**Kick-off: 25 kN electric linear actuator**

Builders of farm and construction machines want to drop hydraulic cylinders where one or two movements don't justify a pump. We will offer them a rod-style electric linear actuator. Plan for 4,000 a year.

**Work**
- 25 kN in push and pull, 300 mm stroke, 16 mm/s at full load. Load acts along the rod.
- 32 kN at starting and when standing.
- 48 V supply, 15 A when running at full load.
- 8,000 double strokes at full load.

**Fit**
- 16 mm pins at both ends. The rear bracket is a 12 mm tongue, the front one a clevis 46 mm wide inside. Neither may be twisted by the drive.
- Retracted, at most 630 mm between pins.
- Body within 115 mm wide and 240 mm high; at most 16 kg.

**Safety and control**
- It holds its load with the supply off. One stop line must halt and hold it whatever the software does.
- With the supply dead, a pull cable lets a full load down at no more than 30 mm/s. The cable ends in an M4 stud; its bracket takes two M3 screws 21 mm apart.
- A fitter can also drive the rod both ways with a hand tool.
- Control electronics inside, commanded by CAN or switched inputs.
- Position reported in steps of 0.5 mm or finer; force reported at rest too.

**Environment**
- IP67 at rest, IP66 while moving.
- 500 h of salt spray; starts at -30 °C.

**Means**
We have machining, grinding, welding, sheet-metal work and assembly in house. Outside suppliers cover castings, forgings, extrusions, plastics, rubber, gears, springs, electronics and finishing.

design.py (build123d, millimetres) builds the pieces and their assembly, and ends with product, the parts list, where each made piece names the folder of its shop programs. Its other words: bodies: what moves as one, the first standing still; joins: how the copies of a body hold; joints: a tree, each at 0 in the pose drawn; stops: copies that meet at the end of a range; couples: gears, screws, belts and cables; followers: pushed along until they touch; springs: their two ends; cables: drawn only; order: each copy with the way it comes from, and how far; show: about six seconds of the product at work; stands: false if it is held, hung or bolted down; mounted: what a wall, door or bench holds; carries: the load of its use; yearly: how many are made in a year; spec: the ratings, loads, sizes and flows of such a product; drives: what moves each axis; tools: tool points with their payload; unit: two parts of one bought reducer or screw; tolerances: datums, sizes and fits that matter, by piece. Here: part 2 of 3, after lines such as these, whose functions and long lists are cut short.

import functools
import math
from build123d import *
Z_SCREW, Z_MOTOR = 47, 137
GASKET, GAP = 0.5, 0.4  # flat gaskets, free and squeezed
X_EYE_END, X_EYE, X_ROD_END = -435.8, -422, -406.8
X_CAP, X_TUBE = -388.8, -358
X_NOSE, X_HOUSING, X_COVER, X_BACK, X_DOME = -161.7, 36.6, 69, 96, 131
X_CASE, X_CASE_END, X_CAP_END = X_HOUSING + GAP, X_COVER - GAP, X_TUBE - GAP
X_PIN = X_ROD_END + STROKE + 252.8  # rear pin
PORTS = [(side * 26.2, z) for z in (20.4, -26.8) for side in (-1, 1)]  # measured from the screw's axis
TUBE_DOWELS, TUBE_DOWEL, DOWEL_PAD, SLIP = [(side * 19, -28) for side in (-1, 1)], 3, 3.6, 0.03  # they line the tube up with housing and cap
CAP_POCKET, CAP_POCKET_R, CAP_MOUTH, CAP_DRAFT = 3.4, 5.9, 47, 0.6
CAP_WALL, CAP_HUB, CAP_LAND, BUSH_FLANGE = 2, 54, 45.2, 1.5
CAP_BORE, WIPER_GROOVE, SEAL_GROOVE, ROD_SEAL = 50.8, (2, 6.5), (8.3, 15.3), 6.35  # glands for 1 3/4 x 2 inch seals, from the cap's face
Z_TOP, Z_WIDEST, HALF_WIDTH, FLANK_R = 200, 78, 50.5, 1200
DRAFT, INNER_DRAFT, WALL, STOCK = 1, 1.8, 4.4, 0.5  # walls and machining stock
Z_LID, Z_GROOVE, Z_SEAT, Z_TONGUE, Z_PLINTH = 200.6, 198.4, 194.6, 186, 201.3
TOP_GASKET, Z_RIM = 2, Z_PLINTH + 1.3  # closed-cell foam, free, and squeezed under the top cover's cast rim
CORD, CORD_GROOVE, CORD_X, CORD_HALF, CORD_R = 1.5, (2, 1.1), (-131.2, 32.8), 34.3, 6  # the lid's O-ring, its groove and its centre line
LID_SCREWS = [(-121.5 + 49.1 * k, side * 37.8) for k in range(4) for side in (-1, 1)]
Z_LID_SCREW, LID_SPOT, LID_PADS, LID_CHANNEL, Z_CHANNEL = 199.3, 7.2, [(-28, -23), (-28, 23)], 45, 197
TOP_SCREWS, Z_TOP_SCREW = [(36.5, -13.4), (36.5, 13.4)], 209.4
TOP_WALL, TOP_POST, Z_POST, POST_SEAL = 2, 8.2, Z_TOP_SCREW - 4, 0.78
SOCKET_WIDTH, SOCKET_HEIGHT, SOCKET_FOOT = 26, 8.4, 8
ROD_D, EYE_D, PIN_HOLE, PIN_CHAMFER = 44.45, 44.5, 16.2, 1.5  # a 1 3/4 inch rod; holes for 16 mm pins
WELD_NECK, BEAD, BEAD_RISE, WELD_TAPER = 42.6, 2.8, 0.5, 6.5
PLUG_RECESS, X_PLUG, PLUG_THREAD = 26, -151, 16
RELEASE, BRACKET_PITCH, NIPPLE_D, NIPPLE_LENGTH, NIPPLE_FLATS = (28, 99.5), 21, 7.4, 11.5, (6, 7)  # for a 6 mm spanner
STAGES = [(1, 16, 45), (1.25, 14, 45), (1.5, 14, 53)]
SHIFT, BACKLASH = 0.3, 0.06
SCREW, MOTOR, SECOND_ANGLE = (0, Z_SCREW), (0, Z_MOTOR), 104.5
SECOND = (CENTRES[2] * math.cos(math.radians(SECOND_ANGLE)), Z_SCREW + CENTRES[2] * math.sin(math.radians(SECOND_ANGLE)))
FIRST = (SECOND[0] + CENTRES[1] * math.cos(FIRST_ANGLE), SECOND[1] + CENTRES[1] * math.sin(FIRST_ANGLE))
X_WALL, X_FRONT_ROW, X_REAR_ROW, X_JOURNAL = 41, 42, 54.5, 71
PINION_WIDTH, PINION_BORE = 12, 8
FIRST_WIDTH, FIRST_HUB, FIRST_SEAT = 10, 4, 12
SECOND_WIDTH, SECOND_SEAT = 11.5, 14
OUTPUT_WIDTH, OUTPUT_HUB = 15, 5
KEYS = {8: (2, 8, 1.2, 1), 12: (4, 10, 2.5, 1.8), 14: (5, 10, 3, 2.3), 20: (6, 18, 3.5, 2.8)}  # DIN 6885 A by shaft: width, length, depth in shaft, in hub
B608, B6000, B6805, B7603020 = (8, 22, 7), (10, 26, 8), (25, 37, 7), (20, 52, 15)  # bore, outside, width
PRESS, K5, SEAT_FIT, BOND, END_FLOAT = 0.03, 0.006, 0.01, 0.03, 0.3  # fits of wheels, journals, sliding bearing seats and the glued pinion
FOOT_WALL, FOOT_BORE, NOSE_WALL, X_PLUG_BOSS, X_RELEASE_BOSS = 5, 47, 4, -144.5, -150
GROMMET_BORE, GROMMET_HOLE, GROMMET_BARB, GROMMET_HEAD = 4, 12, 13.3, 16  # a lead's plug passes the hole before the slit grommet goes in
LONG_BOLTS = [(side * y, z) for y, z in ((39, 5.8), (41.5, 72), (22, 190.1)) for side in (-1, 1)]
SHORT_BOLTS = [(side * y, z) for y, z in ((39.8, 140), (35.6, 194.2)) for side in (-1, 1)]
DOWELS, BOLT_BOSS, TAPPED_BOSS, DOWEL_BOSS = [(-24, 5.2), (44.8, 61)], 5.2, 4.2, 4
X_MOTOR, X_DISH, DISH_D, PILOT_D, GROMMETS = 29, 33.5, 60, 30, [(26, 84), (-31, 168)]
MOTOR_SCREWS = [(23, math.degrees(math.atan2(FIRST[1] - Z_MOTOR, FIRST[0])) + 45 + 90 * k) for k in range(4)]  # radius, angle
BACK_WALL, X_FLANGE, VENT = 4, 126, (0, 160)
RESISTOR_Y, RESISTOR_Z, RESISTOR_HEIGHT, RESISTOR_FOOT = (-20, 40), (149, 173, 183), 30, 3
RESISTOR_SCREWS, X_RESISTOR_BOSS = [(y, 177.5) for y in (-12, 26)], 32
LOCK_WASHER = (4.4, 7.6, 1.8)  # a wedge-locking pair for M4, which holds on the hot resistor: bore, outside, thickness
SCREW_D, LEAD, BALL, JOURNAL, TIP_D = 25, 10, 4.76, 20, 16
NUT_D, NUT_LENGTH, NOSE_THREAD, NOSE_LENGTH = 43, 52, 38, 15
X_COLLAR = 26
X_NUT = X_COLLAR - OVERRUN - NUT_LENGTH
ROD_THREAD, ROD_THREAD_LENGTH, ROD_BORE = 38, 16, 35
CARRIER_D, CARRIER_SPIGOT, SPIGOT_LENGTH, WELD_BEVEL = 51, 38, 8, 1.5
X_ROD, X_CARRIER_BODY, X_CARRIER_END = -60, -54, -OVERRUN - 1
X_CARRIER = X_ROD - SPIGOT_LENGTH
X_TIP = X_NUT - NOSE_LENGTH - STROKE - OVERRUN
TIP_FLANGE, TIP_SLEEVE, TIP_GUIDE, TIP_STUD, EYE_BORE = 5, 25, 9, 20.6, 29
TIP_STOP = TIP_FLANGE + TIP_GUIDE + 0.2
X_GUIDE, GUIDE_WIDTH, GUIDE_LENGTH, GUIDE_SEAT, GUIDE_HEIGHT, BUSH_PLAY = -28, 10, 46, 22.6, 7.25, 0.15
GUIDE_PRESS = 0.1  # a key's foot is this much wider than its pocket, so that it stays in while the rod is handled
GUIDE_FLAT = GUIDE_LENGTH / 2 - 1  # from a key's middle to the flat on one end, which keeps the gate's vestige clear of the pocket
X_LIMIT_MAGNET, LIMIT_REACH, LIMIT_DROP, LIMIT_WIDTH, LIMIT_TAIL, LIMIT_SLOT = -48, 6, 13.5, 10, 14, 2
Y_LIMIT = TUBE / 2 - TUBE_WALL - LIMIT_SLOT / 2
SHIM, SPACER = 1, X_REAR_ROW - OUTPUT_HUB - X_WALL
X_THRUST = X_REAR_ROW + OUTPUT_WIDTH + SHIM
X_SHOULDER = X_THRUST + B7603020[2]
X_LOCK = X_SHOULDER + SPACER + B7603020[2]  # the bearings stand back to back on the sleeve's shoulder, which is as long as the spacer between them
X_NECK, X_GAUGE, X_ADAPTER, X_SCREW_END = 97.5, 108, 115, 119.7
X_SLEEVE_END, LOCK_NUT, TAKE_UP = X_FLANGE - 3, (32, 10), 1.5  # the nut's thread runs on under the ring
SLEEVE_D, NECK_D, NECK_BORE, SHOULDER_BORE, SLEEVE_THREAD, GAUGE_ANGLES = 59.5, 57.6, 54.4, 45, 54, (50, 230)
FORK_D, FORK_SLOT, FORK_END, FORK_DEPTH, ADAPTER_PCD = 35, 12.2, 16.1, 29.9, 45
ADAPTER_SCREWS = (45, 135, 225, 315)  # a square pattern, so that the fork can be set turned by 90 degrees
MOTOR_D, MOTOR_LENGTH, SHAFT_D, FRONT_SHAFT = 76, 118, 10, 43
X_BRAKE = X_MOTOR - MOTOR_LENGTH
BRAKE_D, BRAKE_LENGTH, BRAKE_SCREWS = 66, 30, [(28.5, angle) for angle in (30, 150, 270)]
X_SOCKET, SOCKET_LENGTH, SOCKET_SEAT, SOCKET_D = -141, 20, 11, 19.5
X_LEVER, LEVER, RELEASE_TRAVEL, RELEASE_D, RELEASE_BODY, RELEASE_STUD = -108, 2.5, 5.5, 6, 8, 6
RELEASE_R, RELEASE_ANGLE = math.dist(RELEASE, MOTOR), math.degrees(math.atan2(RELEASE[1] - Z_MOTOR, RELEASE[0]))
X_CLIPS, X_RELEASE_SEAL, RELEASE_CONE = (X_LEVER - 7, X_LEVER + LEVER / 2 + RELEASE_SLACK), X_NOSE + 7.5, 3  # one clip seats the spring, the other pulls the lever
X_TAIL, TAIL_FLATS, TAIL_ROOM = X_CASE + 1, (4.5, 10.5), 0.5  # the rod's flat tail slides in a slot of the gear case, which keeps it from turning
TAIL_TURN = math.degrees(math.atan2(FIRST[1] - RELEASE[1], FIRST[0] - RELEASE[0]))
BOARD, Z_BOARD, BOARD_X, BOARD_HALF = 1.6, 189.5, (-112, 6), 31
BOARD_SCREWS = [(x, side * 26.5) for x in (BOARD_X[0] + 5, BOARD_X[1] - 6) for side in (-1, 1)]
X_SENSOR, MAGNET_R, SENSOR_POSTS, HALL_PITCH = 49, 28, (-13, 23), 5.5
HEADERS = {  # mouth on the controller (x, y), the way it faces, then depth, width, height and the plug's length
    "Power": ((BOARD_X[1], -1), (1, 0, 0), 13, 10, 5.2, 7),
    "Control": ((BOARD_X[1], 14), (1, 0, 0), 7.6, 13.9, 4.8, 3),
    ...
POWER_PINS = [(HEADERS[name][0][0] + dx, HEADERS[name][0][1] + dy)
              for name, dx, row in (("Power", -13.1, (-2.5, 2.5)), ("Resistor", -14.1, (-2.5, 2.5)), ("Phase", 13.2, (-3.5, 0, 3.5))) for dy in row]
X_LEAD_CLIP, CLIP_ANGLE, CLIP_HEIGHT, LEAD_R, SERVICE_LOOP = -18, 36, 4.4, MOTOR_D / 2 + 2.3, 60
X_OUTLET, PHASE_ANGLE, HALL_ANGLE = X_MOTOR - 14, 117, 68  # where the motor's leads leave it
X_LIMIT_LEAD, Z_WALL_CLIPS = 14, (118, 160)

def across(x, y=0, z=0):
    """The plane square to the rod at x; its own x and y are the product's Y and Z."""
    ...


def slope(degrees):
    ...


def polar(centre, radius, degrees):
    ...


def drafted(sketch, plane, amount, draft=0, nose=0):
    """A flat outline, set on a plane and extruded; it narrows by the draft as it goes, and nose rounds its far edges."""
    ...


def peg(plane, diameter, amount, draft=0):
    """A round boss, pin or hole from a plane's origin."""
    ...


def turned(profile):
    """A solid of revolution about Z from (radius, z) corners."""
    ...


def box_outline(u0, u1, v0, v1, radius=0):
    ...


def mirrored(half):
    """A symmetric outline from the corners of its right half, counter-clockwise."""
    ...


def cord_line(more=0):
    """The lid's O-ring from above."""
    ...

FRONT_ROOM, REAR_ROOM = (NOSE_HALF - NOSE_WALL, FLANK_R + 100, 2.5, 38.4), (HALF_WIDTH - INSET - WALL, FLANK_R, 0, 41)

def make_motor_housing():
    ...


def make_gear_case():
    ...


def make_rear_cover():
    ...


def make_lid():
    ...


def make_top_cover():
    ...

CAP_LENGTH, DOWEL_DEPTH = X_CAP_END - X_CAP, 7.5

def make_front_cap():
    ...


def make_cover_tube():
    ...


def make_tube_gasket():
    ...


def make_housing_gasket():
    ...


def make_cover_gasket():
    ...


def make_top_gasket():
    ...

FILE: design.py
# ---- Turned pieces: each half section is a list of (radius, z), with a third number where the corner is chamfered
def chamfered(corners):
    points = []
    for before, (r, z, *size), after in zip([corners[-1], *corners], corners, [*corners[1:], corners[0]]):
        for other in (before, after) if size else (None,):
            share = size[0] / math.dist((r, z), other[:2]) if size else 0
            points.append((r + (other[0] - r) * share, z + (other[1] - z) * share) if size else (r, z))
    return points


def revolved(corners):
    """A half section with its chamfers, revolved about Z."""
    return turned(chamfered(corners))


def ring(bore, outside, length, edge=0.3):
    return [(bore / 2, 0, edge), (outside / 2, 0, edge), (outside / 2, length, edge), (bore / 2, length, edge)]


ROD_LENGTH, EYE_LENGTH, RELIEF = X_ROD - X_ROD_END, X_ROD_END - X_EYE_END, 3
ROD_SECTION = [(ROD_BORE / 2, ROD_THREAD_LENGTH + RELIEF), (ROD_THREAD / 2 + 0.1, ROD_THREAD_LENGTH + RELIEF), (ROD_THREAD / 2 + 0.1, ROD_THREAD_LENGTH),
               (ROD_THREAD / 2, ROD_THREAD_LENGTH), (ROD_THREAD / 2, 0, 0.2),  # thread and relief
               (WELD_NECK / 2, 0), (WELD_NECK / 2, BEAD), (ROD_D / 2, WELD_TAPER),
               (ROD_D / 2, ROD_LENGTH, WELD_BEVEL), (CARRIER_SPIGOT / 2, ROD_LENGTH, 0.3), (CARRIER_SPIGOT / 2, ROD_LENGTH - SPIGOT_LENGTH - 0.3),
               (ROD_BORE / 2, ROD_LENGTH - SPIGOT_LENGTH - 0.3, 0.5)]  # bevel and socket for the carrier


def make_rod():
    with BuildPart() as part:
        add(revolved(ROD_SECTION))
        # a round lip, which the arc fuses to the seam's bead
        with BuildSketch(Plane.XZ):
            with BuildLine():
                arc = ThreePointArc((WELD_NECK / 2, 0), (WELD_NECK / 2 + BEAD_RISE, BEAD / 2), (WELD_NECK / 2, BEAD))
                Line(arc @ 1, arc @ 0)
            make_face()
        revolve(axis=Axis.Z)
    return part.part


EYE_END, EYE_FLOOR = EYE_LENGTH + ROD_THREAD_LENGTH, EYE_LENGTH + 1
EYE_SECTION = [(0, 0), (EYE_D / 2, 0, 0.8), (EYE_D / 2, EYE_LENGTH, 0.9), (ROD_THREAD / 2 - 1.2, EYE_LENGTH), (ROD_THREAD / 2 - 1.2, EYE_LENGTH + RELIEF),
               (ROD_THREAD / 2, EYE_LENGTH + RELIEF), (ROD_THREAD / 2, EYE_END, 1.2), (EYE_BORE / 2, EYE_END, 0.5), (EYE_BORE / 2, EYE_FLOOR), (0, EYE_FLOOR)]


def make_front_adapter():
    """Its pin hole is bored last, in the welded rod, from the carrier's key pockets: so it lies parallel to the rear one."""
    with BuildPart() as part:
        add(revolved(EYE_SECTION))
        with Locations(*[Plane((side * EYE_D / 2, 0, X_EYE - X_EYE_END), z_dir=(side, 0, 0)) for side in (-1, 1)]):
            CounterSinkHole(PIN_HOLE / 2, PIN_HOLE / 2 + PIN_CHAMFER, EYE_D / 2, 90)
    return part.part


CARRIER_END, NUT_SEAT, GUIDE_AT = (x - X_CARRIER for x in (X_CARRIER_END, X_NUT, X_GUIDE))
CARRIER_BORE, MAGNET_POCKET, MAGNET_DEPTH = NUT_D + 0.2, 6.1, 3
NUT_LOCK = Plane((0, 0, NUT_SEAT - NOSE_LENGTH / 2), z_dir=(1, 1, 0))  # a set screw on the ball nut's nose
LIMIT_MAGNET = Plane((0, 0, X_LIMIT_MAGNET - X_CARRIER), z_dir=(Y_LIMIT - 1.5, -LIMIT_DROP, 0)).offset(CARRIER_D / 2 - 0.2 - MAGNET_DEPTH)
CARRIER_SECTION = [(ROD_BORE / 2, 0, 0.4), (CARRIER_SPIGOT / 2 - 0.03, 0, 0.4), (CARRIER_SPIGOT / 2 - 0.03, SPIGOT_LENGTH), (ROD_D / 2, SPIGOT_LENGTH, WELD_BEVEL),
                   (ROD_D / 2, X_CARRIER_BODY - X_CARRIER), (CARRIER_D / 2, X_CARRIER_BODY - X_CARRIER, 0.8), (CARRIER_D / 2, CARRIER_END, 0.5), (CARRIER_BORE / 2, CARRIER_END, 0.4),
                   (CARRIER_BORE / 2, NUT_SEAT), (NOSE_THREAD / 2, NUT_SEAT, 0.2), (NOSE_THREAD / 2, NUT_SEAT - NOSE_LENGTH), (NOSE_THREAD / 2 + 0.15, NUT_SEAT - NOSE_LENGTH),
                   (NOSE_THREAD / 2 + 0.15, NUT_SEAT - NOSE_LENGTH - RELIEF), (ROD_BORE / 2, NUT_SEAT - NOSE_LENGTH - RELIEF)]


def make_nut_carrier():
    """It reaches back over the ball nut, so that the keys guide the rod 68 mm behind the bush's mouth at full stroke."""
    with BuildPart() as part:
        add(revolved(CARRIER_SECTION))
        for k in range(4):
            with BuildSketch(Plane((0, 0, GUIDE_AT), x_dir=(0, 0, 1), z_dir=(*polar((0, 0), 1, 90 * k), 0)).offset(GUIDE_SEAT)):
                SlotOverall(GUIDE_LENGTH, GUIDE_WIDTH)
            extrude(amount=GUIDE_HEIGHT, mode=Mode.SUBTRACT)
        add([peg(NUT_LOCK, 5, CARRIER_D), peg(LIMIT_MAGNET, MAGNET_POCKET, 2 * MAGNET_DEPTH)], mode=Mode.SUBTRACT)
    return part.part


def guide_key_hollow():
    """Four cells, with webs that carry the flanks."""
    wall, pitch = 2.8, (2 * GUIDE_FLAT - 3.6) / 4
    with BuildSketch(mode=Mode.PRIVATE) as cells, GridLocations(pitch, 0, 4, 1):
        RectangleRounded(pitch - 2, GUIDE_WIDTH - 2 * wall, 2)
    return drafted(cells.sketch, Plane.XY, GUIDE_HEIGHT - wall, 2, 0.8)


def make_guide_key():
    with BuildPart() as part:
        with BuildSketch():
            SlotOverall(GUIDE_LENGTH + GUIDE_PRESS, GUIDE_WIDTH + GUIDE_PRESS)
        extrude(amount=GUIDE_HEIGHT, taper=0.6)
        fillet(part.edges().group_by(Axis.Z)[-1], 0.4)
        split(bisect_by=Plane((GUIDE_FLAT, 0, 0), z_dir=(1, 0, slope(DRAFT))), keep=Keep.BOTTOM)
        add(guide_key_hollow(), mode=Mode.SUBTRACT)
    return part.part


X_BUSH, BUSH_LENGTH, BUSH_SEAT = X_CAP + SEAL_GROOVE[1], CAP_LENGTH - SEAL_GROOVE[1], CAP_BORE / 2 + 0.04
BUSH_SECTION = [(ROD_D / 2 + BUSH_PLAY, 0, 0.4), (BUSH_SEAT, 0, 0.6), (BUSH_SEAT, BUSH_LENGTH - BUSH_FLANGE), (CAP_HUB / 2, BUSH_LENGTH - BUSH_FLANGE),
                (CAP_HUB / 2, BUSH_LENGTH, 0.3), (ROD_D / 2 + BUSH_PLAY, BUSH_LENGTH, 0.6)]  # the tube's rails hold its flange in
TIP_GUIDE_SECTION = ring(TIP_SLEEVE, ROD_BORE - 0.4, TIP_GUIDE, 0.6)
SPACER_SECTION = ring(JOURNAL + 0.1, 27.5, SPACER)
TIP_STOP_SECTION = [(TIP_D / 2, 0, 0.3), (TIP_SLEEVE / 2 - 0.08, 0, 0.5), (TIP_SLEEVE / 2 - 0.08, TIP_STOP - TIP_FLANGE), (ROD_BORE / 2 - 0.6, TIP_STOP - TIP_FLANGE, 0.5),
                    (ROD_BORE / 2 - 0.6, TIP_STOP, 0.5), (TIP_D / 2, TIP_STOP, 0.3)]
COLLAR_SECTION = [(JOURNAL / 2, 0, 0.3), (19.5, 0, 0.5), (19.5, 4, 0.5), (14, 4), (14, X_WALL - B6805[2] - X_COLLAR), (B6805[0] / 2 + K5 / 2, X_WALL - B6805[2] - X_COLLAR),
                  (B6805[0] / 2 + K5 / 2, X_WALL - X_COLLAR, 0.3), (JOURNAL / 2, X_WALL - X_COLLAR, 0.3)]


def make_rod_bush():
    with BuildPart() as part:
        add(revolved(BUSH_SECTION))
    return part.part


def make_tip_guide():
    with BuildPart() as part:
        add(revolved(TIP_GUIDE_SECTION))
    return part.part


def make_tip_stop():
    with BuildPart() as part:
        add(revolved(TIP_STOP_SECTION))
    return part.part


def make_stop_collar():
    with BuildPart() as part:
        add(revolved(COLLAR_SECTION))
    return part.part


def make_spacer():
    with BuildPart() as part:
        add(revolved(SPACER_SECTION))
    return part.part


# The neck lies clear of the shoulder's and the thread's bending: its two gauges read the plain strain within 5% in push and pull, and cancel side loads.
SLEEVE_SECTION = [(r, x - X_THRUST, *edge) for r, x, *edge in [
    (B7603020[1] / 2, X_THRUST, 0.5), (SLEEVE_D / 2, X_THRUST, 0.5), (SLEEVE_D / 2, X_NECK), (NECK_D / 2, X_NECK), (NECK_D / 2, X_ADAPTER), (SLEEVE_D / 2, X_ADAPTER),
    (SLEEVE_D / 2, X_SLEEVE_END, 0.3), (SLEEVE_THREAD / 2, X_SLEEVE_END, 0.2), (SLEEVE_THREAD / 2, X_ADAPTER), (NECK_BORE / 2, X_ADAPTER), (NECK_BORE / 2, X_NECK),
    (B7603020[1] / 2, X_NECK, 0.4), (B7603020[1] / 2, X_SHOULDER + SPACER), (SHOULDER_BORE / 2, X_SHOULDER + SPACER), (SHOULDER_BORE / 2, X_SHOULDER), (B7603020[1] / 2, X_SHOULDER)]]


def make_force_sleeve():
    with BuildPart() as part:
        add(revolved(SLEEVE_SECTION))
    return part.part


FLANGE, FORK_LENGTH, FORK_R, FORK_SEAL = X_FLANGE - X_ADAPTER, X_PIN + FORK_END - X_ADAPTER, FORK_D / 2 - 0.03, X_FLANGE - X_ADAPTER + 2.8
FORK_COLLAR, FORK_RELIEF, FORK_POCKET = X_SLEEVE_END - X_ADAPTER, 2, (LOCK_NUT[0] + 2, X_SCREW_END + 0.8 - X_ADAPTER)
FORK_SECTION = [(0, FORK_POCKET[1]), (FORK_POCKET[0] / 2, FORK_POCKET[1]), (FORK_POCKET[0] / 2, 0, 0.4), (SLEEVE_THREAD / 2, 0, 0.7), (SLEEVE_THREAD / 2, FORK_COLLAR - FORK_RELIEF),
                (SLEEVE_THREAD / 2 - 0.8, FORK_COLLAR - FORK_RELIEF), (SLEEVE_THREAD / 2 - 0.8, FORK_COLLAR), (SLEEVE_D / 2, FORK_COLLAR, 0.3),
                (SLEEVE_D / 2, FLANGE, 0.5), (FORK_R, FLANGE), (FORK_R, FORK_SEAL - 1), (FORK_D / 2 - 1.2, FORK_SEAL - 1),
                (FORK_D / 2 - 1.2, FORK_SEAL + 1), (FORK_R, FORK_SEAL + 1), (FORK_R, FORK_LENGTH, 1), (0, FORK_LENGTH)]


def make_rear_adapter():
    with BuildPart() as part:
        add(revolved(FORK_SECTION))
        with BuildSketch(Plane.XY.offset(FORK_LENGTH)):
            Rectangle(FORK_SLOT, 2 * FORK_D)
        extrude(amount=-FORK_DEPTH, mode=Mode.SUBTRACT)
        with Locations(Plane((0, 0, X_PIN - X_ADAPTER), z_dir=(1, 0, 0))):
            Hole(PIN_HOLE / 2)
        with PolarLocations(ADAPTER_PCD / 2, 4, ADAPTER_SCREWS[0]):
            Hole(4 / 2)
    return part.part


SOCKET_HEX, SET_SCREW_AT = 6.1, SOCKET_LENGTH - SOCKET_SEAT / 2  # for a 6 mm key
SOCKET_SECTION = [(SOCKET_HEX / 2, 0, 0.5), (SOCKET_D / 2, 0, 0.8), (SOCKET_D / 2, SOCKET_LENGTH, 0.5), (SHAFT_D / 2, SOCKET_LENGTH, 0.4),
                  (SHAFT_D / 2, SOCKET_LENGTH - SOCKET_SEAT), (SOCKET_HEX / 2, SOCKET_LENGTH - SOCKET_SEAT)]


def make_manual_socket():
    with BuildPart() as part:
        add(revolved(SOCKET_SECTION))
        with BuildSketch():
            RegularPolygon(SOCKET_HEX / 2 + 0.005, 6, major_radius=False)
        extrude(amount=SOCKET_LENGTH, mode=Mode.SUBTRACT)
        add(peg(Plane((0, 0, SET_SCREW_AT), z_dir=(1, 0, 0)), 5, SOCKET_D), mode=Mode.SUBTRACT)
    return part.part


X_RELEASE, RELEASE_STEM = X_NOSE - RELEASE_STUD, RELEASE_D / 2 - 0.04
RELEASE_SECTION = [(r, x - X_RELEASE, *edge) for r, x, *edge in [
    (0, X_RELEASE), (2, X_RELEASE, 0.5), (2, X_NOSE - 1.5), (1.5, X_NOSE - 1.5), (1.5, X_NOSE), (RELEASE_STEM, X_NOSE, 0.5),
    (RELEASE_STEM, X_RELEASE_SEAL - 0.75), (2.2, X_RELEASE_SEAL - 0.75), (2.2, X_RELEASE_SEAL + 0.75), (RELEASE_STEM, X_RELEASE_SEAL + 0.75),
    (RELEASE_STEM, X_RELEASE_BOSS + RELEASE_TRAVEL), (RELEASE_BODY / 2, X_RELEASE_BOSS + RELEASE_TRAVEL),
    *(corner for x in X_CLIPS for corner in ((RELEASE_BODY / 2, x), (3, x), (3, x + 0.8), (RELEASE_BODY / 2, x + 0.8))), (RELEASE_BODY / 2, X_TAIL, 0.8), (0, X_TAIL)]]
NIPPLE_SECTION = [(2, 0, 0.4), (NIPPLE_D / 2, 0, 0.4), (NIPPLE_D / 2, NIPPLE_LENGTH), (2, NIPPLE_LENGTH)]
SPRING_D, SPRING_WIRE, SPRING_FITTED, SPRING_FREE = 11, 1, X_CLIPS[0] - X_RELEASE_BOSS, 50


def flats(width, z, amount):
    """What two flats take off a round, on +X and -X."""
    return [drafted(box_outline(side * width / 2, side * 2 * width, -2 * width, 2 * width), Plane.XY.offset(z), amount) for side in (-1, 1)]


def make_release_rod():
    with BuildPart() as part:
        add(revolved(RELEASE_SECTION))
        add(flats(TAIL_FLATS[0], X_TAIL - X_RELEASE, -TAIL_FLATS[1]), mode=Mode.SUBTRACT)
    return part.part


def make_release_nipple():
    with BuildPart() as part:
        add(revolved(NIPPLE_SECTION))
        add(flats(NIPPLE_FLATS[0], 0, NIPPLE_FLATS[1]), mode=Mode.SUBTRACT)
    return part.part


def make_release_spring():
    with BuildPart() as part:
        with BuildSketch():
            Circle(SPRING_D / 2)
            Circle(SPRING_D / 2 - SPRING_WIRE, mode=Mode.SUBTRACT)
        extrude(amount=SPRING_FITTED)
    return part.part


# ---- Gears
def pinion(stage):
    return STAGES[stage][0], STAGES[stage][1], SHIFT


def wheel(stage):
    return STAGES[stage][0], STAGES[stage][2], -SHIFT


def tip_radius(module, teeth, shift):
    return module * (teeth / 2 + 1 + shift)


def tooth_gaps(module, teeth, shift):
    """The gaps that a 20 degree hob generates: involute flanks on trochoid roots. A tooth stands on +X."""
    pitch, angle, nose = module * teeth / 2, math.radians(20), 0.3 * module
    root = (shift - 1.25) * module

    def rack(height):
        return math.pi * module / 4 + BACKLASH / 2 + (height - shift * module) * math.tan(angle)

    def rolled(along, height, normal):
        lead = height / math.tan(normal)
        return Vector(pitch + height, -lead).rotate(Axis.Z, math.degrees((along + lead) / pitch))

    start = root + nose * (1 - math.sin(angle))
    centre = rack(start) - nose * math.cos(angle)
    over, s = tip_radius(module, teeth, shift) + 0.1 * module, math.sin(angle) ** 2
    end = s * (math.sqrt(pitch**2 + (over**2 - pitch**2) / s) - pitch)
    fillet_points = [rolled(centre + nose * math.cos(t), root + nose * (1 - math.sin(t)), t) for t in map(math.radians, (90, 65, 45, 30, 20))]
    flank = [rolled(rack(h), h, angle) for h in (start + (end - start) * f for f in (0, 0.35, 0.55, 0.72, 0.87, 1))]
    with BuildSketch(mode=Mode.PRIVATE) as gap:
        with BuildLine():
            for side in (1, -1):
                Spline(*[(p.X, side * p.Y) for p in fillet_points])
                Spline(*[(p.X, side * p.Y) for p in flank])
            foot, top = fillet_points[0], flank[-1]
            ThreePointArc((foot.X, foot.Y), (pitch + root, 0), (foot.X, -foot.Y))
            ThreePointArc((top.X, top.Y), (over, 0), (top.X, -top.Y))
        make_face()
    with BuildSketch(mode=Mode.PRIVATE) as gaps:
        with PolarLocations(0, teeth, 180 / teeth):
            add(gap.sketch)
    return gaps.sketch


def wheel_section(stage, bore, width, hub=0):
    """A blank with its teeth from z = 0 to width, and a hub behind them, or in front if negative."""
    tip, boss = tip_radius(*wheel(stage)), bore / 2 + 6
    front = [(bore / 2, hub, 0.5), (boss, hub, 0.5), (boss, 0)] if hub < 0 else [(bore / 2, 0, 0.5)]
    rear = [(boss, width), (boss, width + hub, 0.5), (bore / 2, width + hub, 0.5)] if hub > 0 else [(bore / 2, width, 0.5)]
    return [*front, (tip, 0, 0.4), (tip, width, 0.4), *rear]


def keyway(bore):
    width, _, _, depth = KEYS[bore]
    return box_outline(0, bore / 2 + depth, -width / 2, width / 2)


def key_plane(shaft, middle):
    return Plane((shaft / 2 - KEYS[shaft][2], 0, middle), x_dir=(0, 0, 1), z_dir=(1, 0, 0))


def parallel_key(shaft):
    width, length, _, _ = KEYS[shaft]
    with BuildPart(mode=Mode.PRIVATE) as part:
        with BuildSketch():
            SlotOverall(length, width)
        extrude(amount=width)
    return part.part


X_FIRST, X_SECOND, X_PINION = X_WALL - B608[2], X_WALL - B6000[2], X_FRONT_ROW + SECOND_WIDTH
X_FIRST_KEY, X_SECOND_KEY, X_OUTPUT_KEY = X_REAR_ROW + (FIRST_WIDTH + FIRST_HUB) / 2, X_FRONT_ROW + SECOND_WIDTH / 2 - 0.25, X_REAR_ROW + (OUTPUT_WIDTH - OUTPUT_HUB) / 2
PINION_SECTION = ring(PINION_BORE, 2 * tip_radius(*pinion(0)), PINION_WIDTH, 0.4)
FIRST_WHEEL_SECTION = wheel_section(0, FIRST_SEAT, FIRST_WIDTH, FIRST_HUB)
SECOND_WHEEL_SECTION = wheel_section(1, SECOND_SEAT, SECOND_WIDTH)
OUTPUT_SECTION = wheel_section(2, JOURNAL, OUTPUT_WIDTH, -OUTPUT_HUB)


def shaft_section(bearing, steps):
    """A journal at each end, and between them steps of (diameter, the X where it ends)."""
    journal, start = (bearing[0] + K5) / 2, X_WALL - bearing[2]
    steps = [(2 * journal, X_WALL), *steps, (2 * journal, X_JOURNAL + bearing[2])]
    corners = [(0, 0), (journal, 0, 0.5)]
    for (d, x), (following, _) in zip(steps, steps[1:]):
        corners += [(d / 2, x - start, 0.4), (following / 2, x - start)] if d > following else [(d / 2, x - start), (following / 2, x - start, 0.4)]
    return [*corners, (journal, steps[-1][1] - start, 0.5), (0, steps[-1][1] - start)]


FIRST_SHAFT_SECTION = shaft_section(B608, [(FIRST_SEAT, X_FRONT_ROW), (2 * tip_radius(*pinion(1)), X_REAR_ROW), (FIRST_SEAT + PRESS, X_JOURNAL)])
SECOND_SHAFT_SECTION = shaft_section(B6000, [(SECOND_SEAT + PRESS, X_PINION), (2 * tip_radius(*pinion(2)), X_JOURNAL - 1), (SECOND_SEAT, X_JOURNAL)])


def make_motor_pinion():
    with BuildPart() as part:
        add(revolved(PINION_SECTION))
        extrude(tooth_gaps(*pinion(0)), amount=PINION_WIDTH, mode=Mode.SUBTRACT)
        extrude(keyway(PINION_BORE), amount=PINION_WIDTH, mode=Mode.SUBTRACT)
    return part.part


def make_first_wheel():
    with BuildPart() as part:
        add(revolved(FIRST_WHEEL_SECTION))
        extrude(tooth_gaps(*wheel(0)), amount=FIRST_WIDTH, mode=Mode.SUBTRACT)
        extrude(keyway(FIRST_SEAT), amount=FIRST_WIDTH + FIRST_HUB, mode=Mode.SUBTRACT)
    return part.part


def make_second_wheel():
    with BuildPart() as part:
        add(revolved(SECOND_WHEEL_SECTION))
        extrude(tooth_gaps(*wheel(1)), amount=SECOND_WIDTH, mode=Mode.SUBTRACT)
        extrude(keyway(SECOND_SEAT), amount=SECOND_WIDTH, mode=Mode.SUBTRACT)
    return part.part


MAGNETS = [45 * (k + 0.5) for k in range(8)]  # all with their south poles outward; two switches a quarter pitch apart give an edge for each 0.31 mm of stroke


def make_output_gear():
    with BuildPart() as part:
        add(revolved(OUTPUT_SECTION))
        extrude(tooth_gaps(*wheel(2)), amount=OUTPUT_WIDTH, mode=Mode.SUBTRACT)
        extrude(keyway(JOURNAL), amount=OUTPUT_WIDTH, both=True, mode=Mode.SUBTRACT)
        with BuildSketch(), PolarLocations(MAGNET_R, len(MAGNETS), MAGNETS[0]):
            Circle(MAGNET_POCKET / 2)
        extrude(amount=MAGNET_DEPTH, mode=Mode.SUBTRACT)
    return part.part


def make_first_shaft():
    with BuildPart() as part:
        add(revolved(FIRST_SHAFT_SECTION))
        extrude(tooth_gaps(*pinion(1)), amount=X_JOURNAL - X_FIRST, mode=Mode.SUBTRACT)
        add(key_plane(FIRST_SEAT, X_FIRST_KEY - X_FIRST) * parallel_key(FIRST_SEAT), mode=Mode.SUBTRACT)
    return part.part


def make_second_shaft():
    with BuildPart() as part:
        add(revolved(SECOND_SHAFT_SECTION))
        extrude(tooth_gaps(*pinion(2)), amount=X_JOURNAL - X_SECOND, mode=Mode.SUBTRACT)
        add(key_plane(SECOND_SEAT, X_SECOND_KEY - X_SECOND) * parallel_key(SECOND_SEAT), mode=Mode.SUBTRACT)
    return part.part


# ---- Boards; the controller hangs parts down, so its own y is the product's -Y
SENSOR_BOARD = (-7, 7, SENSOR_POSTS[0] - 4.5, GROMMETS[0][1] - Z_SCREW + 11.5)
LIMIT_BOARD = [(x, y - LIMIT_WIDTH / 2) for x, y in (  # its wider tail lies between the foot's wall and the gear case
    (X_TUBE + 0.5, 0), (X_CASE - 0.2, 0), (X_CASE - 0.2, LIMIT_TAIL), (FOOT_WALL + 0.2, LIMIT_TAIL), (FOOT_WALL + 0.2, LIMIT_WIDTH), (X_TUBE + 0.5, LIMIT_WIDTH))]


def make_controller():
    with BuildPart() as part:
        with BuildSketch():
            add(box_outline(*BOARD_X, -BOARD_HALF, BOARD_HALF, 2))
            with Locations(*BOARD_SCREWS):
                Circle(3.2 / 2, mode=Mode.SUBTRACT)
            with Locations(*[(x, -y) for x, y in POWER_PINS]):
                Circle(1.9 / 2, mode=Mode.SUBTRACT)
        extrude(amount=BOARD)
    return part.part


def make_position_board():
    with BuildPart() as part:
        with BuildSketch():
            add(box_outline(*SENSOR_BOARD, 2))
            with Locations(*[(0, y) for y in SENSOR_POSTS]):
                Circle(3.2 / 2, mode=Mode.SUBTRACT)
        extrude(amount=BOARD)
    return part.part


def make_limit_board():
    with BuildPart() as part:
        with BuildSketch():
            Polygon(*LIMIT_BOARD, align=None)
        extrude(amount=BOARD)
    return part.part


# ---- Bought parts
def hexagon(across_flats, z, amount):
    with BuildPart(mode=Mode.PRIVATE) as part:
        with BuildSketch(Plane.XY.offset(z)):
            RegularPolygon(across_flats / 2, 6, major_radius=False)
        extrude(amount=amount)
    return part.part


def cap_screw(d, length):
    """ISO 4762."""
    head, key = {3: (5.5, 2.5), 4: (7, 3), 5: (8.5, 4), 6: (10, 5)}[d]
    with BuildPart() as part:
        add(revolved([(0, -length), (d / 2, -length, min(0.12 * d, 0.6)), (d / 2, 0), (head / 2, 0), (head / 2, d, 0.1 * d), (0, d)]))
        add(hexagon(key, d, -0.55 * d), mode=Mode.SUBTRACT)
    return part.part


def button_screw(d, length):
    """ISO 7380, with a hexalobular socket."""
    head, height, socket = {3: (5.7, 1.65, 2.3), 6: (10.5, 3.3, 4.8)}[d]
    with BuildPart() as part:
        with BuildSketch(Plane.XZ):
            with BuildLine():
                Polyline((socket / 2 + 0.1, height), (0, height), (0, -length), (0.4 * d, -length), (d / 2, 0.1 * d - length), (d / 2, 0), (head / 2, 0), (head / 2, 0.15 * height))
                RadiusArc((socket / 2 + 0.1, height), (head / 2, 0.15 * height), 0.55 * head)
            make_face()
        revolve(axis=Axis.Z)
        with BuildSketch(Plane.XY.offset(height)):
            Circle(socket / 2)
            with PolarLocations(0.54 * socket, 6):
                Circle(0.18 * socket, mode=Mode.SUBTRACT)
        extrude(amount=-0.6 * height, mode=Mode.SUBTRACT)
    return part.part


def set_screw(d, length):
    with BuildPart() as part:
        add(revolved([(0, -length), (d / 2, -length, 0.6), (d / 2, 0), (0, 0)]))
        add(hexagon(d / 2, 0, -0.4 * length), mode=Mode.SUBTRACT)
    return part.part


def plain(corners):
    with BuildPart() as part:
        add(revolved(corners))
    return part.part


def washer(bore, outside, thickness):
    return plain([corner[:2] for corner in ring(bore, outside, thickness)])


def pin(d, length, edge):
    return plain([(0, 0), (d / 2, 0, edge), (d / 2, length, edge), (0, length)])

def o_ring(bore, cord):
    with BuildPart() as part:
        Torus((bore + cord) / 2, cord / 2)
    return part.part


def lid_cord():
    """An O-ring as it lies in its groove."""
    line = cord_line().wire()
    with BuildPart() as part:
        with BuildSketch(Plane(line @ 0, z_dir=line % 0)):
            Circle(CORD / 2)
        sweep(path=line)
    return part.part


def bearing_rings(bore, outside, width):
    """Inner ring, and outer ring with the balls."""
    between = bore + 0.32 * (outside - bore)
    return washer(bore, between, width), plain([(between / 2 + 0.05, 0), (outside / 2, 0, 0.3), (outside / 2, width, 0.3), (between / 2 + 0.05, width)])


def tip_nut():
    """ISO 7040 M16."""
    with BuildPart() as part:
        add(revolved([(TIP_D / 2, 0), (12, 0), (13.9, 1.5), (13.9, 13.3), (12, 14.8), (11.3, 14.8), (11.3, 19.6, 1.7), (TIP_D / 2, 19.6)]))
        add(hexagon(24, 0, 20), mode=Mode.INTERSECT)
    return part.part


def lock_nut():
    """ZM20, M20 x 1."""
    with BuildPart() as part:
        add(revolved([(JOURNAL / 2, 0), *ring(JOURNAL, *LOCK_NUT, 0.5)[1:3], (JOURNAL / 2, LOCK_NUT[1])]))
        with PolarLocations(LOCK_NUT[0] / 2, 4):
            Box(4, 4, 3 * LOCK_NUT[1], mode=Mode.SUBTRACT)
    return part.part


def e_clip():
    """DIN 6799, size 6."""
    with BuildPart() as part:
        with BuildSketch():
            Circle(6)
            Circle(3, mode=Mode.SUBTRACT)
            Rectangle(8, 5, align=(Align.MIN, Align.CENTER), mode=Mode.SUBTRACT)
        extrude(amount=0.7)
    return part.part


def ball_screw():
    """Rolled 25 x 10, right-handed, with machined ends; z = 0 at the tip's shoulder."""
    length, end, stud, undercut = X_COLLAR - X_TIP, X_SCREW_END - X_TIP, -TIP_STOP - TIP_STUD, X_LOCK - TAKE_UP - X_TIP
    with BuildPart(mode=Mode.PRIVATE) as track:
        with BuildLine():
            Helix(LEAD, LEAD, SCREW_D / 2 + 0.4)
        with BuildSketch(Plane.XZ), Locations((SCREW_D / 2 + 0.4, 0)):
            Circle(BALL / 2 + 0.1)
        sweep(is_frenet=True)
    with BuildPart() as part:
        add(revolved([(0, stud), (TIP_D / 2, stud, 1), (TIP_D / 2, 3 - TIP_STOP), (TIP_D / 2 - 0.015, 3 - TIP_STOP), (TIP_D / 2 - 0.015, 0), (SCREW_D / 2, 0, 0.5),
                      (SCREW_D / 2, length), (JOURNAL / 2, length), (JOURNAL / 2, undercut - 2), (JOURNAL / 2 - 0.8, undercut - 2), (JOURNAL / 2 - 0.8, undercut),
                      (JOURNAL / 2, undercut), (JOURNAL / 2, end, 0.7), (0, end)]))
        add(key_plane(JOURNAL, X_OUTPUT_KEY - X_TIP) * parallel_key(JOURNAL), mode=Mode.SUBTRACT)
        for k in range(int(length / LEAD) - 1):
            add(Pos(0, 0, (k + 0.5) * LEAD) * Rot(0, 0, 90) * track.part, mode=Mode.SUBTRACT)
    return part.part


def ball_nut():
    """Round nut with a threaded nose and its ball returns inside; z = 0 at its shoulder."""
    bore = SCREW_D / 2 + 0.05
    with BuildPart() as part:
        add(revolved([(bore, -NOSE_LENGTH), (NOSE_THREAD / 2, -NOSE_LENGTH, 1), (NOSE_THREAD / 2, 0), (NUT_D / 2, 0, 0.5), (NUT_D / 2, NUT_LENGTH, 0.8), (bore, NUT_LENGTH)]))
    return part.part


STATOR = (22, MOTOR_LENGTH - 26)  # the stack, from the motor's front


def motor_stator():
    """Case, end shields, stack and winding heads; z = 0 at the brake's end."""
    outer, bore, shaft, end = MOTOR_D / 2, 21, SHAFT_D / 2 + 0.03, MOTOR_LENGTH
    with BuildPart() as part:
        add(revolved([(shaft, 0), (outer, 0, 0.6), (outer, end, 1), (PILOT_D / 2 - 0.02, end), (PILOT_D / 2 - 0.02, end + 3, 0.5), (shaft, end + 3), (shaft, end - 12),
                      (outer - 3, end - 12), (outer - 3, STATOR[1]), (outer - 6, STATOR[1]), (outer - 6, STATOR[1] + 9, 3), (bore + 2, STATOR[1] + 9, 3), (bore + 2, STATOR[1]),
                      (bore, STATOR[1]), (bore, STATOR[0]), (bore + 2, STATOR[0]), (bore + 2, STATOR[0] - 9, 3), (outer - 6, STATOR[0] - 9, 3), (outer - 6, STATOR[0]),
                      (outer - 3, STATOR[0]), (outer - 3, 12), (shaft, 12)]))
        add([Location((0, 0, X_OUTLET + 5 - X_BRAKE), (0, 0, angle)) * curved_patch(outer - 1, CLIP_HEIGHT + 1, width, 10) for angle, width in ((PHASE_ANGLE, 12), (HALL_ANGLE, 6))])
        add([peg(Plane((*polar((0, 0), *p), end)), 5, -10) for p in MOTOR_SCREWS] + [peg(Plane((*polar((0, 0), *p), 0)), 4, 11) for p in BRAKE_SCREWS], mode=Mode.SUBTRACT)
    return part.part


def motor_rotor():
    shaft, seat_r, shoulder = SHAFT_D / 2 - 0.01, (PINION_BORE - BOND) / 2, X_PINION - X_BRAKE
    with BuildPart() as part:
        add(revolved([(0, -FRONT_SHAFT), (shaft, -FRONT_SHAFT, 0.5), (shaft, 12), (8, 12), (8, STATOR[0]), (20.3, STATOR[0]), (20.3, STATOR[1]), (8, STATOR[1]),
                      (8, MOTOR_LENGTH - 12), (shaft, MOTOR_LENGTH - 12), (shaft, shoulder), (seat_r, shoulder), (seat_r, shoulder + PINION_WIDTH, 0.5), (0, shoulder + PINION_WIDTH)]))
        add(key_plane(PINION_BORE, shoulder + PINION_WIDTH / 2) * parallel_key(PINION_BORE), mode=Mode.SUBTRACT)
        with Locations((SHAFT_D / 2 - 1, 0, -3)):  # the flat for brake disc and manual socket
            Box(3, SHAFT_D, FRONT_SHAFT, align=(Align.MIN, Align.CENTER, Align.MAX), mode=Mode.SUBTRACT)
    return part.part


def brake_body():
    """Flange, spacers, armature and magnet, with the trunnions of the hand lever; z = 0 on the motor."""
    with BuildPart() as part:
        add([Pos(0, 0, -3) * turned(chamfered(ring(26, BRAKE_D, 3))), Pos(0, 0, -BRAKE_LENGTH) * turned(chamfered(ring(22, BRAKE_D, BRAKE_LENGTH - 7.1, 0.6)))])
        add([peg(Plane((*polar((0, 0), *p), 0)), 7, -10) for p in BRAKE_SCREWS])
        add([peg(Plane((*polar((0, 0), 30, RELEASE_ANGLE + a), X_LEVER - X_BRAKE), z_dir=(*polar((0, 0), 1, RELEASE_ANGLE + a), 0)), 4, 7) for a in (-90, 90)])
        add([peg(Plane((*polar((0, 0), *p), 0)), 4.3, -BRAKE_LENGTH) for p in BRAKE_SCREWS], mode=Mode.SUBTRACT)
    return part.part


def brake_disc():
    with BuildPart() as part:
        add(revolved([(0, -3.05), (22, -3.05), (22, -7.05), (10, -7.05), (10, -16, 0.5), (0, -16)]))
        with BuildSketch():
            Circle(SHAFT_D / 2)
            with Locations((SHAFT_D / 2 - 0.99, 0)):
                Rectangle(3, SHAFT_D, align=(Align.MIN, Align.CENTER), mode=Mode.SUBTRACT)
        extrude(amount=-BRAKE_LENGTH, mode=Mode.SUBTRACT)
    return part.part


def brake_lever():
    """The hand release yoke; it rocks about its own Y, and its eye lies on +X."""
    inner = BRAKE_D / 2 + 0.4
    with BuildPart() as part:
        with BuildSketch():
            Circle(inner + LEVER)
            Circle(inner, mode=Mode.SUBTRACT)
            add(box_outline(-BRAKE_D, -4.5, -BRAKE_D, BRAKE_D), mode=Mode.SUBTRACT)
        extrude(amount=4, both=True)
        with BuildSketch():
            add(box_outline(inner + 1, RELEASE_R, -6.5, 6.5))
            with Locations((RELEASE_R, 0)):
                Circle(6.5)
                Circle(RELEASE_BODY / 2 + 0.45, mode=Mode.SUBTRACT)
        extrude(amount=LEVER / 2, both=True)
        with Locations(Plane.XZ):
            Hole(4.1 / 2)
    return part.part


def plug():
    """Blanking plug M16 x 1.5 with an 8 mm socket, and a groove for its O-ring."""
    with BuildPart() as part:
        add(hexagon(20, 0, 4.4) & peg(Plane.XY, 22, 4.4))
        add(revolved([(0, -7), (PLUG_THREAD / 2, -7, 0.8), (PLUG_THREAD / 2, 1.2), (10.1, 1.2), (10.1, 0), (11.2, 0), (11.2, 2, 0.3), (0, 2)]))
        add([hexagon(8, 4.4, -7), turned([(PLUG_THREAD / 2, 0), (10.1, 0), (10.1, 1.2), (PLUG_THREAD / 2, 1.2)])], mode=Mode.SUBTRACT)
    return part.part


def vent():
    """M12 x 1.5, with a groove for its O-ring."""
    with BuildPart() as part:
        add(hexagon(18, 0, 3.5))
        add(revolved([(2.5, -7), (6, -7, 0.8), (6, 0), (7.5, 0), (7.5, 6.5, 1), (0, 6.5), (0, 0), (2.5, 0)]))
        add(turned([(6, 0), (8.1, 0), (8.1, 1.2), (6, 1.2)]), mode=Mode.SUBTRACT)
        with Locations((0, 0, 4.3)), PolarLocations(7.5, 6):
            Box(2, 3, 1.2, mode=Mode.SUBTRACT)
    return part.part


def wiper():
    """Its heel snaps into the groove, and its lip stands in the cap's mouth; z = 0 on the cap's face."""
    rod, bore, front, rear = ROD_D / 2, CAP_BORE / 2 + 0.15, WIPER_GROOVE[0] + 0.1, WIPER_GROOVE[1] - 0.1
    return plain([(rod - 0.25, 0), (rod + 0.4, 0), (CAP_MOUTH / 2 - 0.05, front), (bore, front), (bore, rear), (rod + 0.5, rear), (rod + 0.5, front + 0.5)])


def lip_seal():
    """A U-section whose lips press on the rod and in the cap's bore."""
    rod, bore = ROD_D / 2, CAP_BORE / 2
    return plain([(rod + 0.1, 0), (bore, 0), (bore + 0.35, ROD_SEAL), (bore - 0.7, ROD_SEAL), ((rod + bore) / 2, ROD_SEAL / 2), (rod + 0.7, ROD_SEAL), (rod - 0.3, ROD_SEAL)])


def braking_resistor():
    """A ribbed aluminium case with a foot along one side; its base on z = 0."""
    low, high, edge = RESISTOR_Z
    with BuildPart() as part:
        add([drafted(box_outline(*RESISTOR_Y, low, high), Plane.XY, RESISTOR_HEIGHT), drafted(box_outline(*RESISTOR_Y, low, edge, 2), Plane.XY, RESISTOR_FOOT)])
        with Locations((sum(RESISTOR_Y) / 2, (low + high) / 2, RESISTOR_HEIGHT)), GridLocations(0, 4.5, 1, 4):
            Box(RESISTOR_Y[1] - RESISTOR_Y[0], 2, 6, mode=Mode.SUBTRACT)
        add([peg(Plane((*p, 0)), 4.5, RESISTOR_FOOT) for p in RESISTOR_SCREWS], mode=Mode.SUBTRACT)
    return part.part


def supply_socket():
    """Sealed socket with two power and six signal contacts; its underside on z = 0, the hood's rear face on x = 0.
    Two flanges hold it in the hood's wall, and its foot hooks into the lid's wiring compartment."""
    with BuildPart() as part:
        half = SOCKET_WIDTH / 2
        add(drafted(box_outline(-8.5, 1.5, -half, half), Plane.XY, SOCKET_HEIGHT, 3))
        add([drafted(box_outline(x, x + 2, -half - 1, half + 1), Plane.XY, SOCKET_HEIGHT + 1, 3) for x in (-TOP_WALL - 2.05, 0.05)])
        add(drafted(box_outline(-SOCKET_FOOT - 4, -SOCKET_FOOT - 0.05, -10, 10, 1), Plane.XY, Z_GROOVE + 1 - Z_RIM, 5))
        add(drafted(box_outline(-17, -6, -10, 10, 1), Plane.XY, 5.8))
        add(drafted(box_outline(-11, 11, 1.2, SOCKET_HEIGHT - 1.2, 2), across(3), -9), mode=Mode.SUBTRACT)
        add([peg(across(-6, y, SOCKET_HEIGHT / 2), 2.4, 6) for y in (-7.5, -3)])
        add([peg(across(-6, y, SOCKET_HEIGHT / 2 + z), 1, 5) for y in (2, 5, 8) for z in (-1.3, 1.3)])
    return part.part


def header(name):
    """A shrouded, keyed header: its mouth on x = 0, facing +X, and its middle on that axis."""
    depth, width, height, _ = HEADERS[name][2:]
    with BuildPart() as part:
        Box(depth, width, height, align=(Align.MAX, Align.CENTER, Align.CENTER))
        add(plug_nose(name), mode=Mode.SUBTRACT)
    return part.part


def plug_nose(name):
    depth, width, height, _ = HEADERS[name][2:]
    nose = mirrored([(width / 2 - 0.6, 0.6 - height / 2), (width / 2 - 0.6, height / 2 - 1.6), (width / 2 - 1.6, height / 2 - 0.6)])
    return drafted(nose, across(0), -0.6 * depth)


def lead_plug(name):
    _, width, height, length = HEADERS[name][2:]
    with BuildPart() as part:
        Box(length, width - 0.1, height - 0.3, align=(Align.MIN, Align.CENTER, Align.CENTER))
        add(plug_nose(name))
    return part.part


def hall_switch():
    """SOT-23."""
    with BuildPart() as part:
        Box(1.3, 2.9, 1.1, align=(Align.CENTER, Align.CENTER, Align.MIN))
        with Locations((0.9, 0.95), (0.9, -0.95), (-0.9, 0)):
            Box(0.7, 0.45, 0.4, align=(Align.CENTER, Align.CENTER, Align.MIN))
    return part.part


def curved_patch(radius, thickness, width, length):
    """A block on +X whose hollow back lies on a cylinder about Z."""
    with BuildPart(mode=Mode.PRIVATE) as part:
        with BuildSketch():
            Circle(radius + thickness)
            Circle(radius, mode=Mode.SUBTRACT)
            add(box_outline(0, 2 * radius, -width / 2, width / 2), mode=Mode.INTERSECT)
        extrude(amount=length / 2, both=True)
    return part.part


def lead_clip():
    with BuildPart() as part:
        add(curved_patch(MOTOR_D / 2, CLIP_HEIGHT, 9, 12))
        with Locations((LEAD_R, 0)):
            Hole(1.3)
    return part.part


def wall_clip():
    """Its sticky face on z = 0, the lead along X."""
    with BuildPart() as part:
        Box(9, 8, CLIP_HEIGHT, align=(Align.CENTER, Align.CENTER, Align.MIN))
        with Locations(across(0, 0, CLIP_HEIGHT / 2)):
            Hole(1.1)
    return part.part


# ---- Places
def at(x, centre=SCREW, turn=0):
    """A round piece's own Z toward the rear."""
    return across(x, *centre).location * Rot(0, 0, turn)


def facing(x, centre=SCREW, turn=0):
    """Its own Z toward the front."""
    return at(x, centre, turn) * Rot(180, 0, 0)


def meshed(stage, wheel_centre, wheel_turn, pinion_centre):
    """How a stage's pinion is turned when its wheel stands at wheel_turn."""
    _, small, large = STAGES[stage]
    line = math.degrees(math.atan2(pinion_centre[1] - wheel_centre[1], pinion_centre[0] - wheel_centre[0]))
    return (line + 180 + 180 / small + (line - wheel_turn) * large / small) % (360 / small)


SCREW_TURN = 90
SECOND_TURN = meshed(2, SCREW, SCREW_TURN, SECOND)
FIRST_TURN = meshed(1, SECOND, SECOND_TURN, FIRST)
MOTOR_TURN = meshed(0, FIRST, FIRST_TURN, MOTOR) + 90
SQUEEZE, Z_PARTS = (GASKET - GAP) / 2, Z_BOARD - BOARD
LIMIT_PLANE = Plane((0, Y_LIMIT + BOARD / 2, Z_SCREW - LIMIT_DROP), x_dir=(1, 0, 0), z_dir=(0, -1, 0))


def on_wall(x, z):
    """A point on the far wall of the motor's room."""
    share = (x - X_NOSE - NOSE_WALL) / (X_HOUSING + STOCK - X_NOSE - NOSE_WALL)
    front, rear = (half - radius + math.sqrt(radius**2 - (z - Z_WIDEST) ** 2) for half, radius, *_ in (FRONT_ROOM, REAR_ROOM))
    return Vector(x, front + (rear - front) * share, z)


def wall_clip_plane(z):
    """Its X runs up the wall, and its Z into the room."""
    up, rear = on_wall(X_LIMIT_LEAD, z + 1) - on_wall(X_LIMIT_LEAD, z - 1), on_wall(X_LIMIT_LEAD + 1, z) - on_wall(X_LIMIT_LEAD, z)
    return Plane(on_wall(X_LIMIT_LEAD, z), x_dir=up, z_dir=rear.cross(up))


def mouth(name):
    """Where a header's mouth lies; its X is the way that the lead leaves."""
    place, way, depth, _, height, _ = HEADERS[name]
    if name == "Gauge":
        return Plane((X_SENSOR + BOARD + depth, *place), x_dir=way, z_dir=(0, 1, 0)).location
    return Plane((*place, Z_PARTS - (depth if way[2] else height / 2)), x_dir=way, z_dir=(0, 1, 0) if way[2] else (0, 0, -1)).location


if __name__ == "__main__":
    tube_gasket, guide_key, spacer = make_tube_gasket(), make_guide_key(), make_spacer()
    first_rings, second_rings, steady_rings, thrust_rings = (bearing_rings(*size) for size in (B608, B6000, B6805, B7603020))
    long_bolt, short_bolt, tube_screw, motor_screw = cap_screw(5, 70), cap_screw(5, 40), cap_screw(6, 20), cap_screw(5, 12)
    brake_screw, adapter_screw, resistor_screw, board_screw = cap_screw(4, 40), cap_screw(4, 12), cap_screw(4, 12), cap_screw(3, 6)
    corner_screw, lid_screw, top_screw, bracket_screw = button_screw(6, 40), button_screw(3, 10), button_screw(3, 10), button_screw(3, 5)
    dowel, tube_dowel, magnet, sealing_washer = pin(4, 45, 0.4), pin(TUBE_DOWEL, 12, 0.3), pin(6, MAGNET_DEPTH, 0.2), washer(4.1, 7.2, 1)
    hall, gauge, release_clip, clip = hall_switch(), curved_patch(NECK_D / 2, 2, 10, 4), e_clip(), wall_clip()
    eye, waist, barb, head, wall = GROMMET_BORE / 2, GROMMET_HOLE / 2 + 0.1, GROMMET_BARB / 2, GROMMET_HEAD / 2, X_WALL - X_CASE
    grommet = plain([(eye, -3), (barb - 1.5, -3), (barb, 0), (waist, 0), (waist, wall), (head, wall), (head, wall + 1.5, 0.5), (eye, wall + 1.5)])
    grub, post_ring, lock_washer = set_screw(5, 6), o_ring(3, 1), washer(*LOCK_WASHER)
    assembly = Compound(children=[
        Location() * make_motor_housing(),  # Motor housing-1
        Location() * make_gear_case(),  # Gear case-1
        Location() * make_rear_cover(),  # Rear cover-1
        Location() * make_lid(),  # Lid-1
        Location() * make_top_cover(),  # Top cover-1
        at(X_TUBE) * make_cover_tube(),  # Cover tube-1
        at(X_CAP) * make_front_cap(),  # Front cap-1
        *[at(x - SQUEEZE) * tube_gasket for x in (-GAP, X_CAP_END)],  # Tube gasket
        at(X_HOUSING - SQUEEZE, (0, 0)) * make_housing_gasket(),  # Housing gasket-1
        at(X_CASE_END - SQUEEZE, (0, 0)) * make_cover_gasket(),  # Cover gasket-1
        Location((0, 0, Z_SEAT - CORD_GROOVE[1] / 2)) * lid_cord(),  # Lid gasket-1
        Location((0, 0, (Z_PLINTH + Z_RIM - TOP_GASKET) / 2)) * make_top_gasket(),  # Top gasket-1
        *[at((X_CASE + X_CASE_END - 45) / 2, p) * dowel for p in DOWELS],  # Dowel
        *[at(x, (y, Z_SCREW + z)) * tube_dowel for x in (FOOT_WALL - 12, X_CAP_END - 6) for y, z in TUBE_DOWELS],  # Tube dowel
        *[at(X_BACK, p) * long_bolt for p in LONG_BOLTS],  # Long bolt
        *[at(X_BACK, p) * short_bolt for p in SHORT_BOLTS],  # Short bolt
        *[at(FOOT_WALL, (y, Z_SCREW + z)) * tube_screw for y, z in PORTS],  # Tube screw
        *[facing(X_CAP + CAP_POCKET, (y, Z_SCREW + z)) * corner_screw for y, z in PORTS],  # Cap screw
        *[Location((x, y, Z_LID_SCREW)) * lid_screw for x, y in LID_SCREWS],  # Lid screw
        *[Location((x, y, Z_TOP_SCREW)) * top_screw for x, y in TOP_SCREWS],  # Top cover screw
        at(X_CAP) * wiper(),  # Wiper-1
        at(X_CAP + SEAL_GROOVE[0]) * lip_seal(),  # Rod seal-1
        at(X_BUSH) * make_rod_bush(),  # Rod bush-1
        facing(X_PLUG, MOTOR, 30) * plug(),  # Plug-1
        at(X_PLUG - 0.6, MOTOR) * o_ring(16, 1.5),  # Plug O-ring-1
        at(X_BACK, VENT) * vent(),  # Vent-1
        at(X_BACK + 0.6, VENT) * o_ring(12, 1.5),  # Vent O-ring-1
        *[Location((x, y, Z_POST + POST_SEAL / 2)) * post_ring for x, y in TOP_SCREWS],  # Top screw O-ring
        at(X_ROD_END) * make_rod(),  # Rod-1
        at(X_EYE_END) * make_front_adapter(),  # Front adapter-1
        at(X_CARRIER) * make_nut_carrier(),  # Nut carrier-1
        *[at(X_GUIDE, turn=90 * k) * Plane((GUIDE_SEAT, 0, 0), x_dir=(0, 0, 1), z_dir=(1, 0, 0)).location * guide_key for k in range(4)],  # Guide key
        at(X_NUT) * ball_nut(),  # Ball nut-1
        at(X_TIP, turn=SCREW_TURN) * ball_screw(),  # Ball screw-1
        at(X_TIP - TIP_STOP) * make_tip_stop(),  # Tip stop-1
        at(X_TIP - TIP_STOP + 0.1) * make_tip_guide(),  # Tip guide-1
        facing(X_TIP - TIP_STOP) * tip_nut(),  # Tip nut-1
        at(X_COLLAR) * make_stop_collar(),  # Stop collar-1
        at(X_WALL - B6805[2]) * steady_rings[0],  # Steady bearing inner-1
        at(X_WALL - B6805[2]) * steady_rings[1],  # Steady bearing outer-1
        *[at(x) * spacer for x in (X_WALL, X_SHOULDER)],  # Spacer
        at(X_REAR_ROW, turn=SCREW_TURN) * make_output_gear(),  # Output gear-1
        at(X_OUTPUT_KEY, turn=SCREW_TURN) * key_plane(JOURNAL, 0).location * parallel_key(JOURNAL),  # Output key-1
        *[at(X_REAR_ROW, polar(SCREW, MAGNET_R, a)) * magnet for a in MAGNETS],  # Magnet
        at(X_CARRIER) * LIMIT_MAGNET.location * magnet,  # Magnet-9
        at(X_THRUST - SHIM) * washer(JOURNAL + 0.1, 28, SHIM),  # Shim-1
        *[at(x) * thrust_rings[0] for x in (X_THRUST, X_SHOULDER + SPACER)],  # Thrust bearing inner
        *[at(x) * thrust_rings[1] for x in (X_THRUST, X_SHOULDER + SPACER)],  # Thrust bearing outer
        at(X_LOCK) * lock_nut(),  # Lock nut-1
        at(X_THRUST) * make_force_sleeve(),  # Force sleeve-1
        *[at(X_GAUGE, turn=angle) * gauge for angle in GAUGE_ANGLES],  # Strain gauge
        at(X_ADAPTER) * make_rear_adapter(),  # Rear adapter-1
        at(X_ADAPTER + FORK_SEAL) * o_ring(32, 1.5),  # Adapter O-ring-1
        *[at(X_DOME, polar(SCREW, ADAPTER_PCD / 2, a)) * sealing_washer for a in ADAPTER_SCREWS],  # Sealing washer
        *[at(X_DOME + 1, polar(SCREW, ADAPTER_PCD / 2, a)) * adapter_screw for a in ADAPTER_SCREWS],  # Adapter screw
        at(X_SECOND, SECOND, SECOND_TURN) * make_second_shaft(),  # Second pinion shaft-1
        at(X_FRONT_ROW, SECOND, SECOND_TURN) * make_second_wheel(),  # Second gear wheel-1
        at(X_SECOND_KEY, SECOND, SECOND_TURN) * key_plane(SECOND_SEAT, 0).location * parallel_key(SECOND_SEAT),  # Second key-1
        *[at(x, SECOND) * second_rings[0] for x in (X_SECOND, X_JOURNAL)],  # Second bearing inner
        *[at(x, SECOND) * second_rings[1] for x in (X_SECOND, X_JOURNAL)],  # Second bearing outer
        at(X_FIRST, FIRST, FIRST_TURN) * make_first_shaft(),  # First pinion shaft-1
        at(X_REAR_ROW, FIRST, FIRST_TURN) * make_first_wheel(),  # First gear wheel-1
        at(X_FIRST_KEY, FIRST, FIRST_TURN) * key_plane(FIRST_SEAT, 0).location * parallel_key(FIRST_SEAT),  # First key-1
        *[at(x, FIRST) * first_rings[0] for x in (X_FIRST, X_JOURNAL)],  # First bearing inner
        *[at(x, FIRST) * first_rings[1] for x in (X_FIRST, X_JOURNAL)],  # First bearing outer
        at(X_BRAKE, MOTOR) * motor_stator(),  # Motor stator-1
        at(X_BRAKE, MOTOR, MOTOR_TURN) * motor_rotor(),  # Motor rotor-1
        at(X_PINION, MOTOR, MOTOR_TURN) * make_motor_pinion(),  # Motor pinion-1
        at(X_PINION, MOTOR, MOTOR_TURN) * key_plane(PINION_BORE, PINION_WIDTH / 2).location * parallel_key(PINION_BORE),  # Motor key-1
        *[at(X_DISH, polar(MOTOR, *p)) * motor_screw for p in MOTOR_SCREWS],  # Motor screw
        at(X_BRAKE, MOTOR) * brake_body(),  # Brake body-1
        at(X_BRAKE, MOTOR, MOTOR_TURN) * brake_disc(),  # Brake disc-1
        at(X_LEVER, MOTOR, RELEASE_ANGLE) * brake_lever(),  # Brake lever-1
        *[facing(X_BRAKE - BRAKE_LENGTH, polar(MOTOR, *p)) * brake_screw for p in BRAKE_SCREWS],  # Brake screw
        at(X_SOCKET, MOTOR, MOTOR_TURN) * make_manual_socket(),  # Manual drive socket-1
        at(X_SOCKET + SET_SCREW_AT, MOTOR, MOTOR_TURN) * Location((SHAFT_D / 2 - 1 + 6, 0, 0), (0, 90, 0)) * grub,  # Set screw-1
        at(X_CARRIER) * NUT_LOCK.offset(NOSE_THREAD / 2 + 6).location * grub,  # Set screw-2
        at(X_RELEASE, RELEASE, TAIL_TURN) * make_release_rod(),  # Release rod-1
        at(X_NOSE - NIPPLE_LENGTH, RELEASE) * make_release_nipple(),  # Release nipple-1
        at(X_RELEASE_BOSS, RELEASE) * make_release_spring(),  # Release spring-1
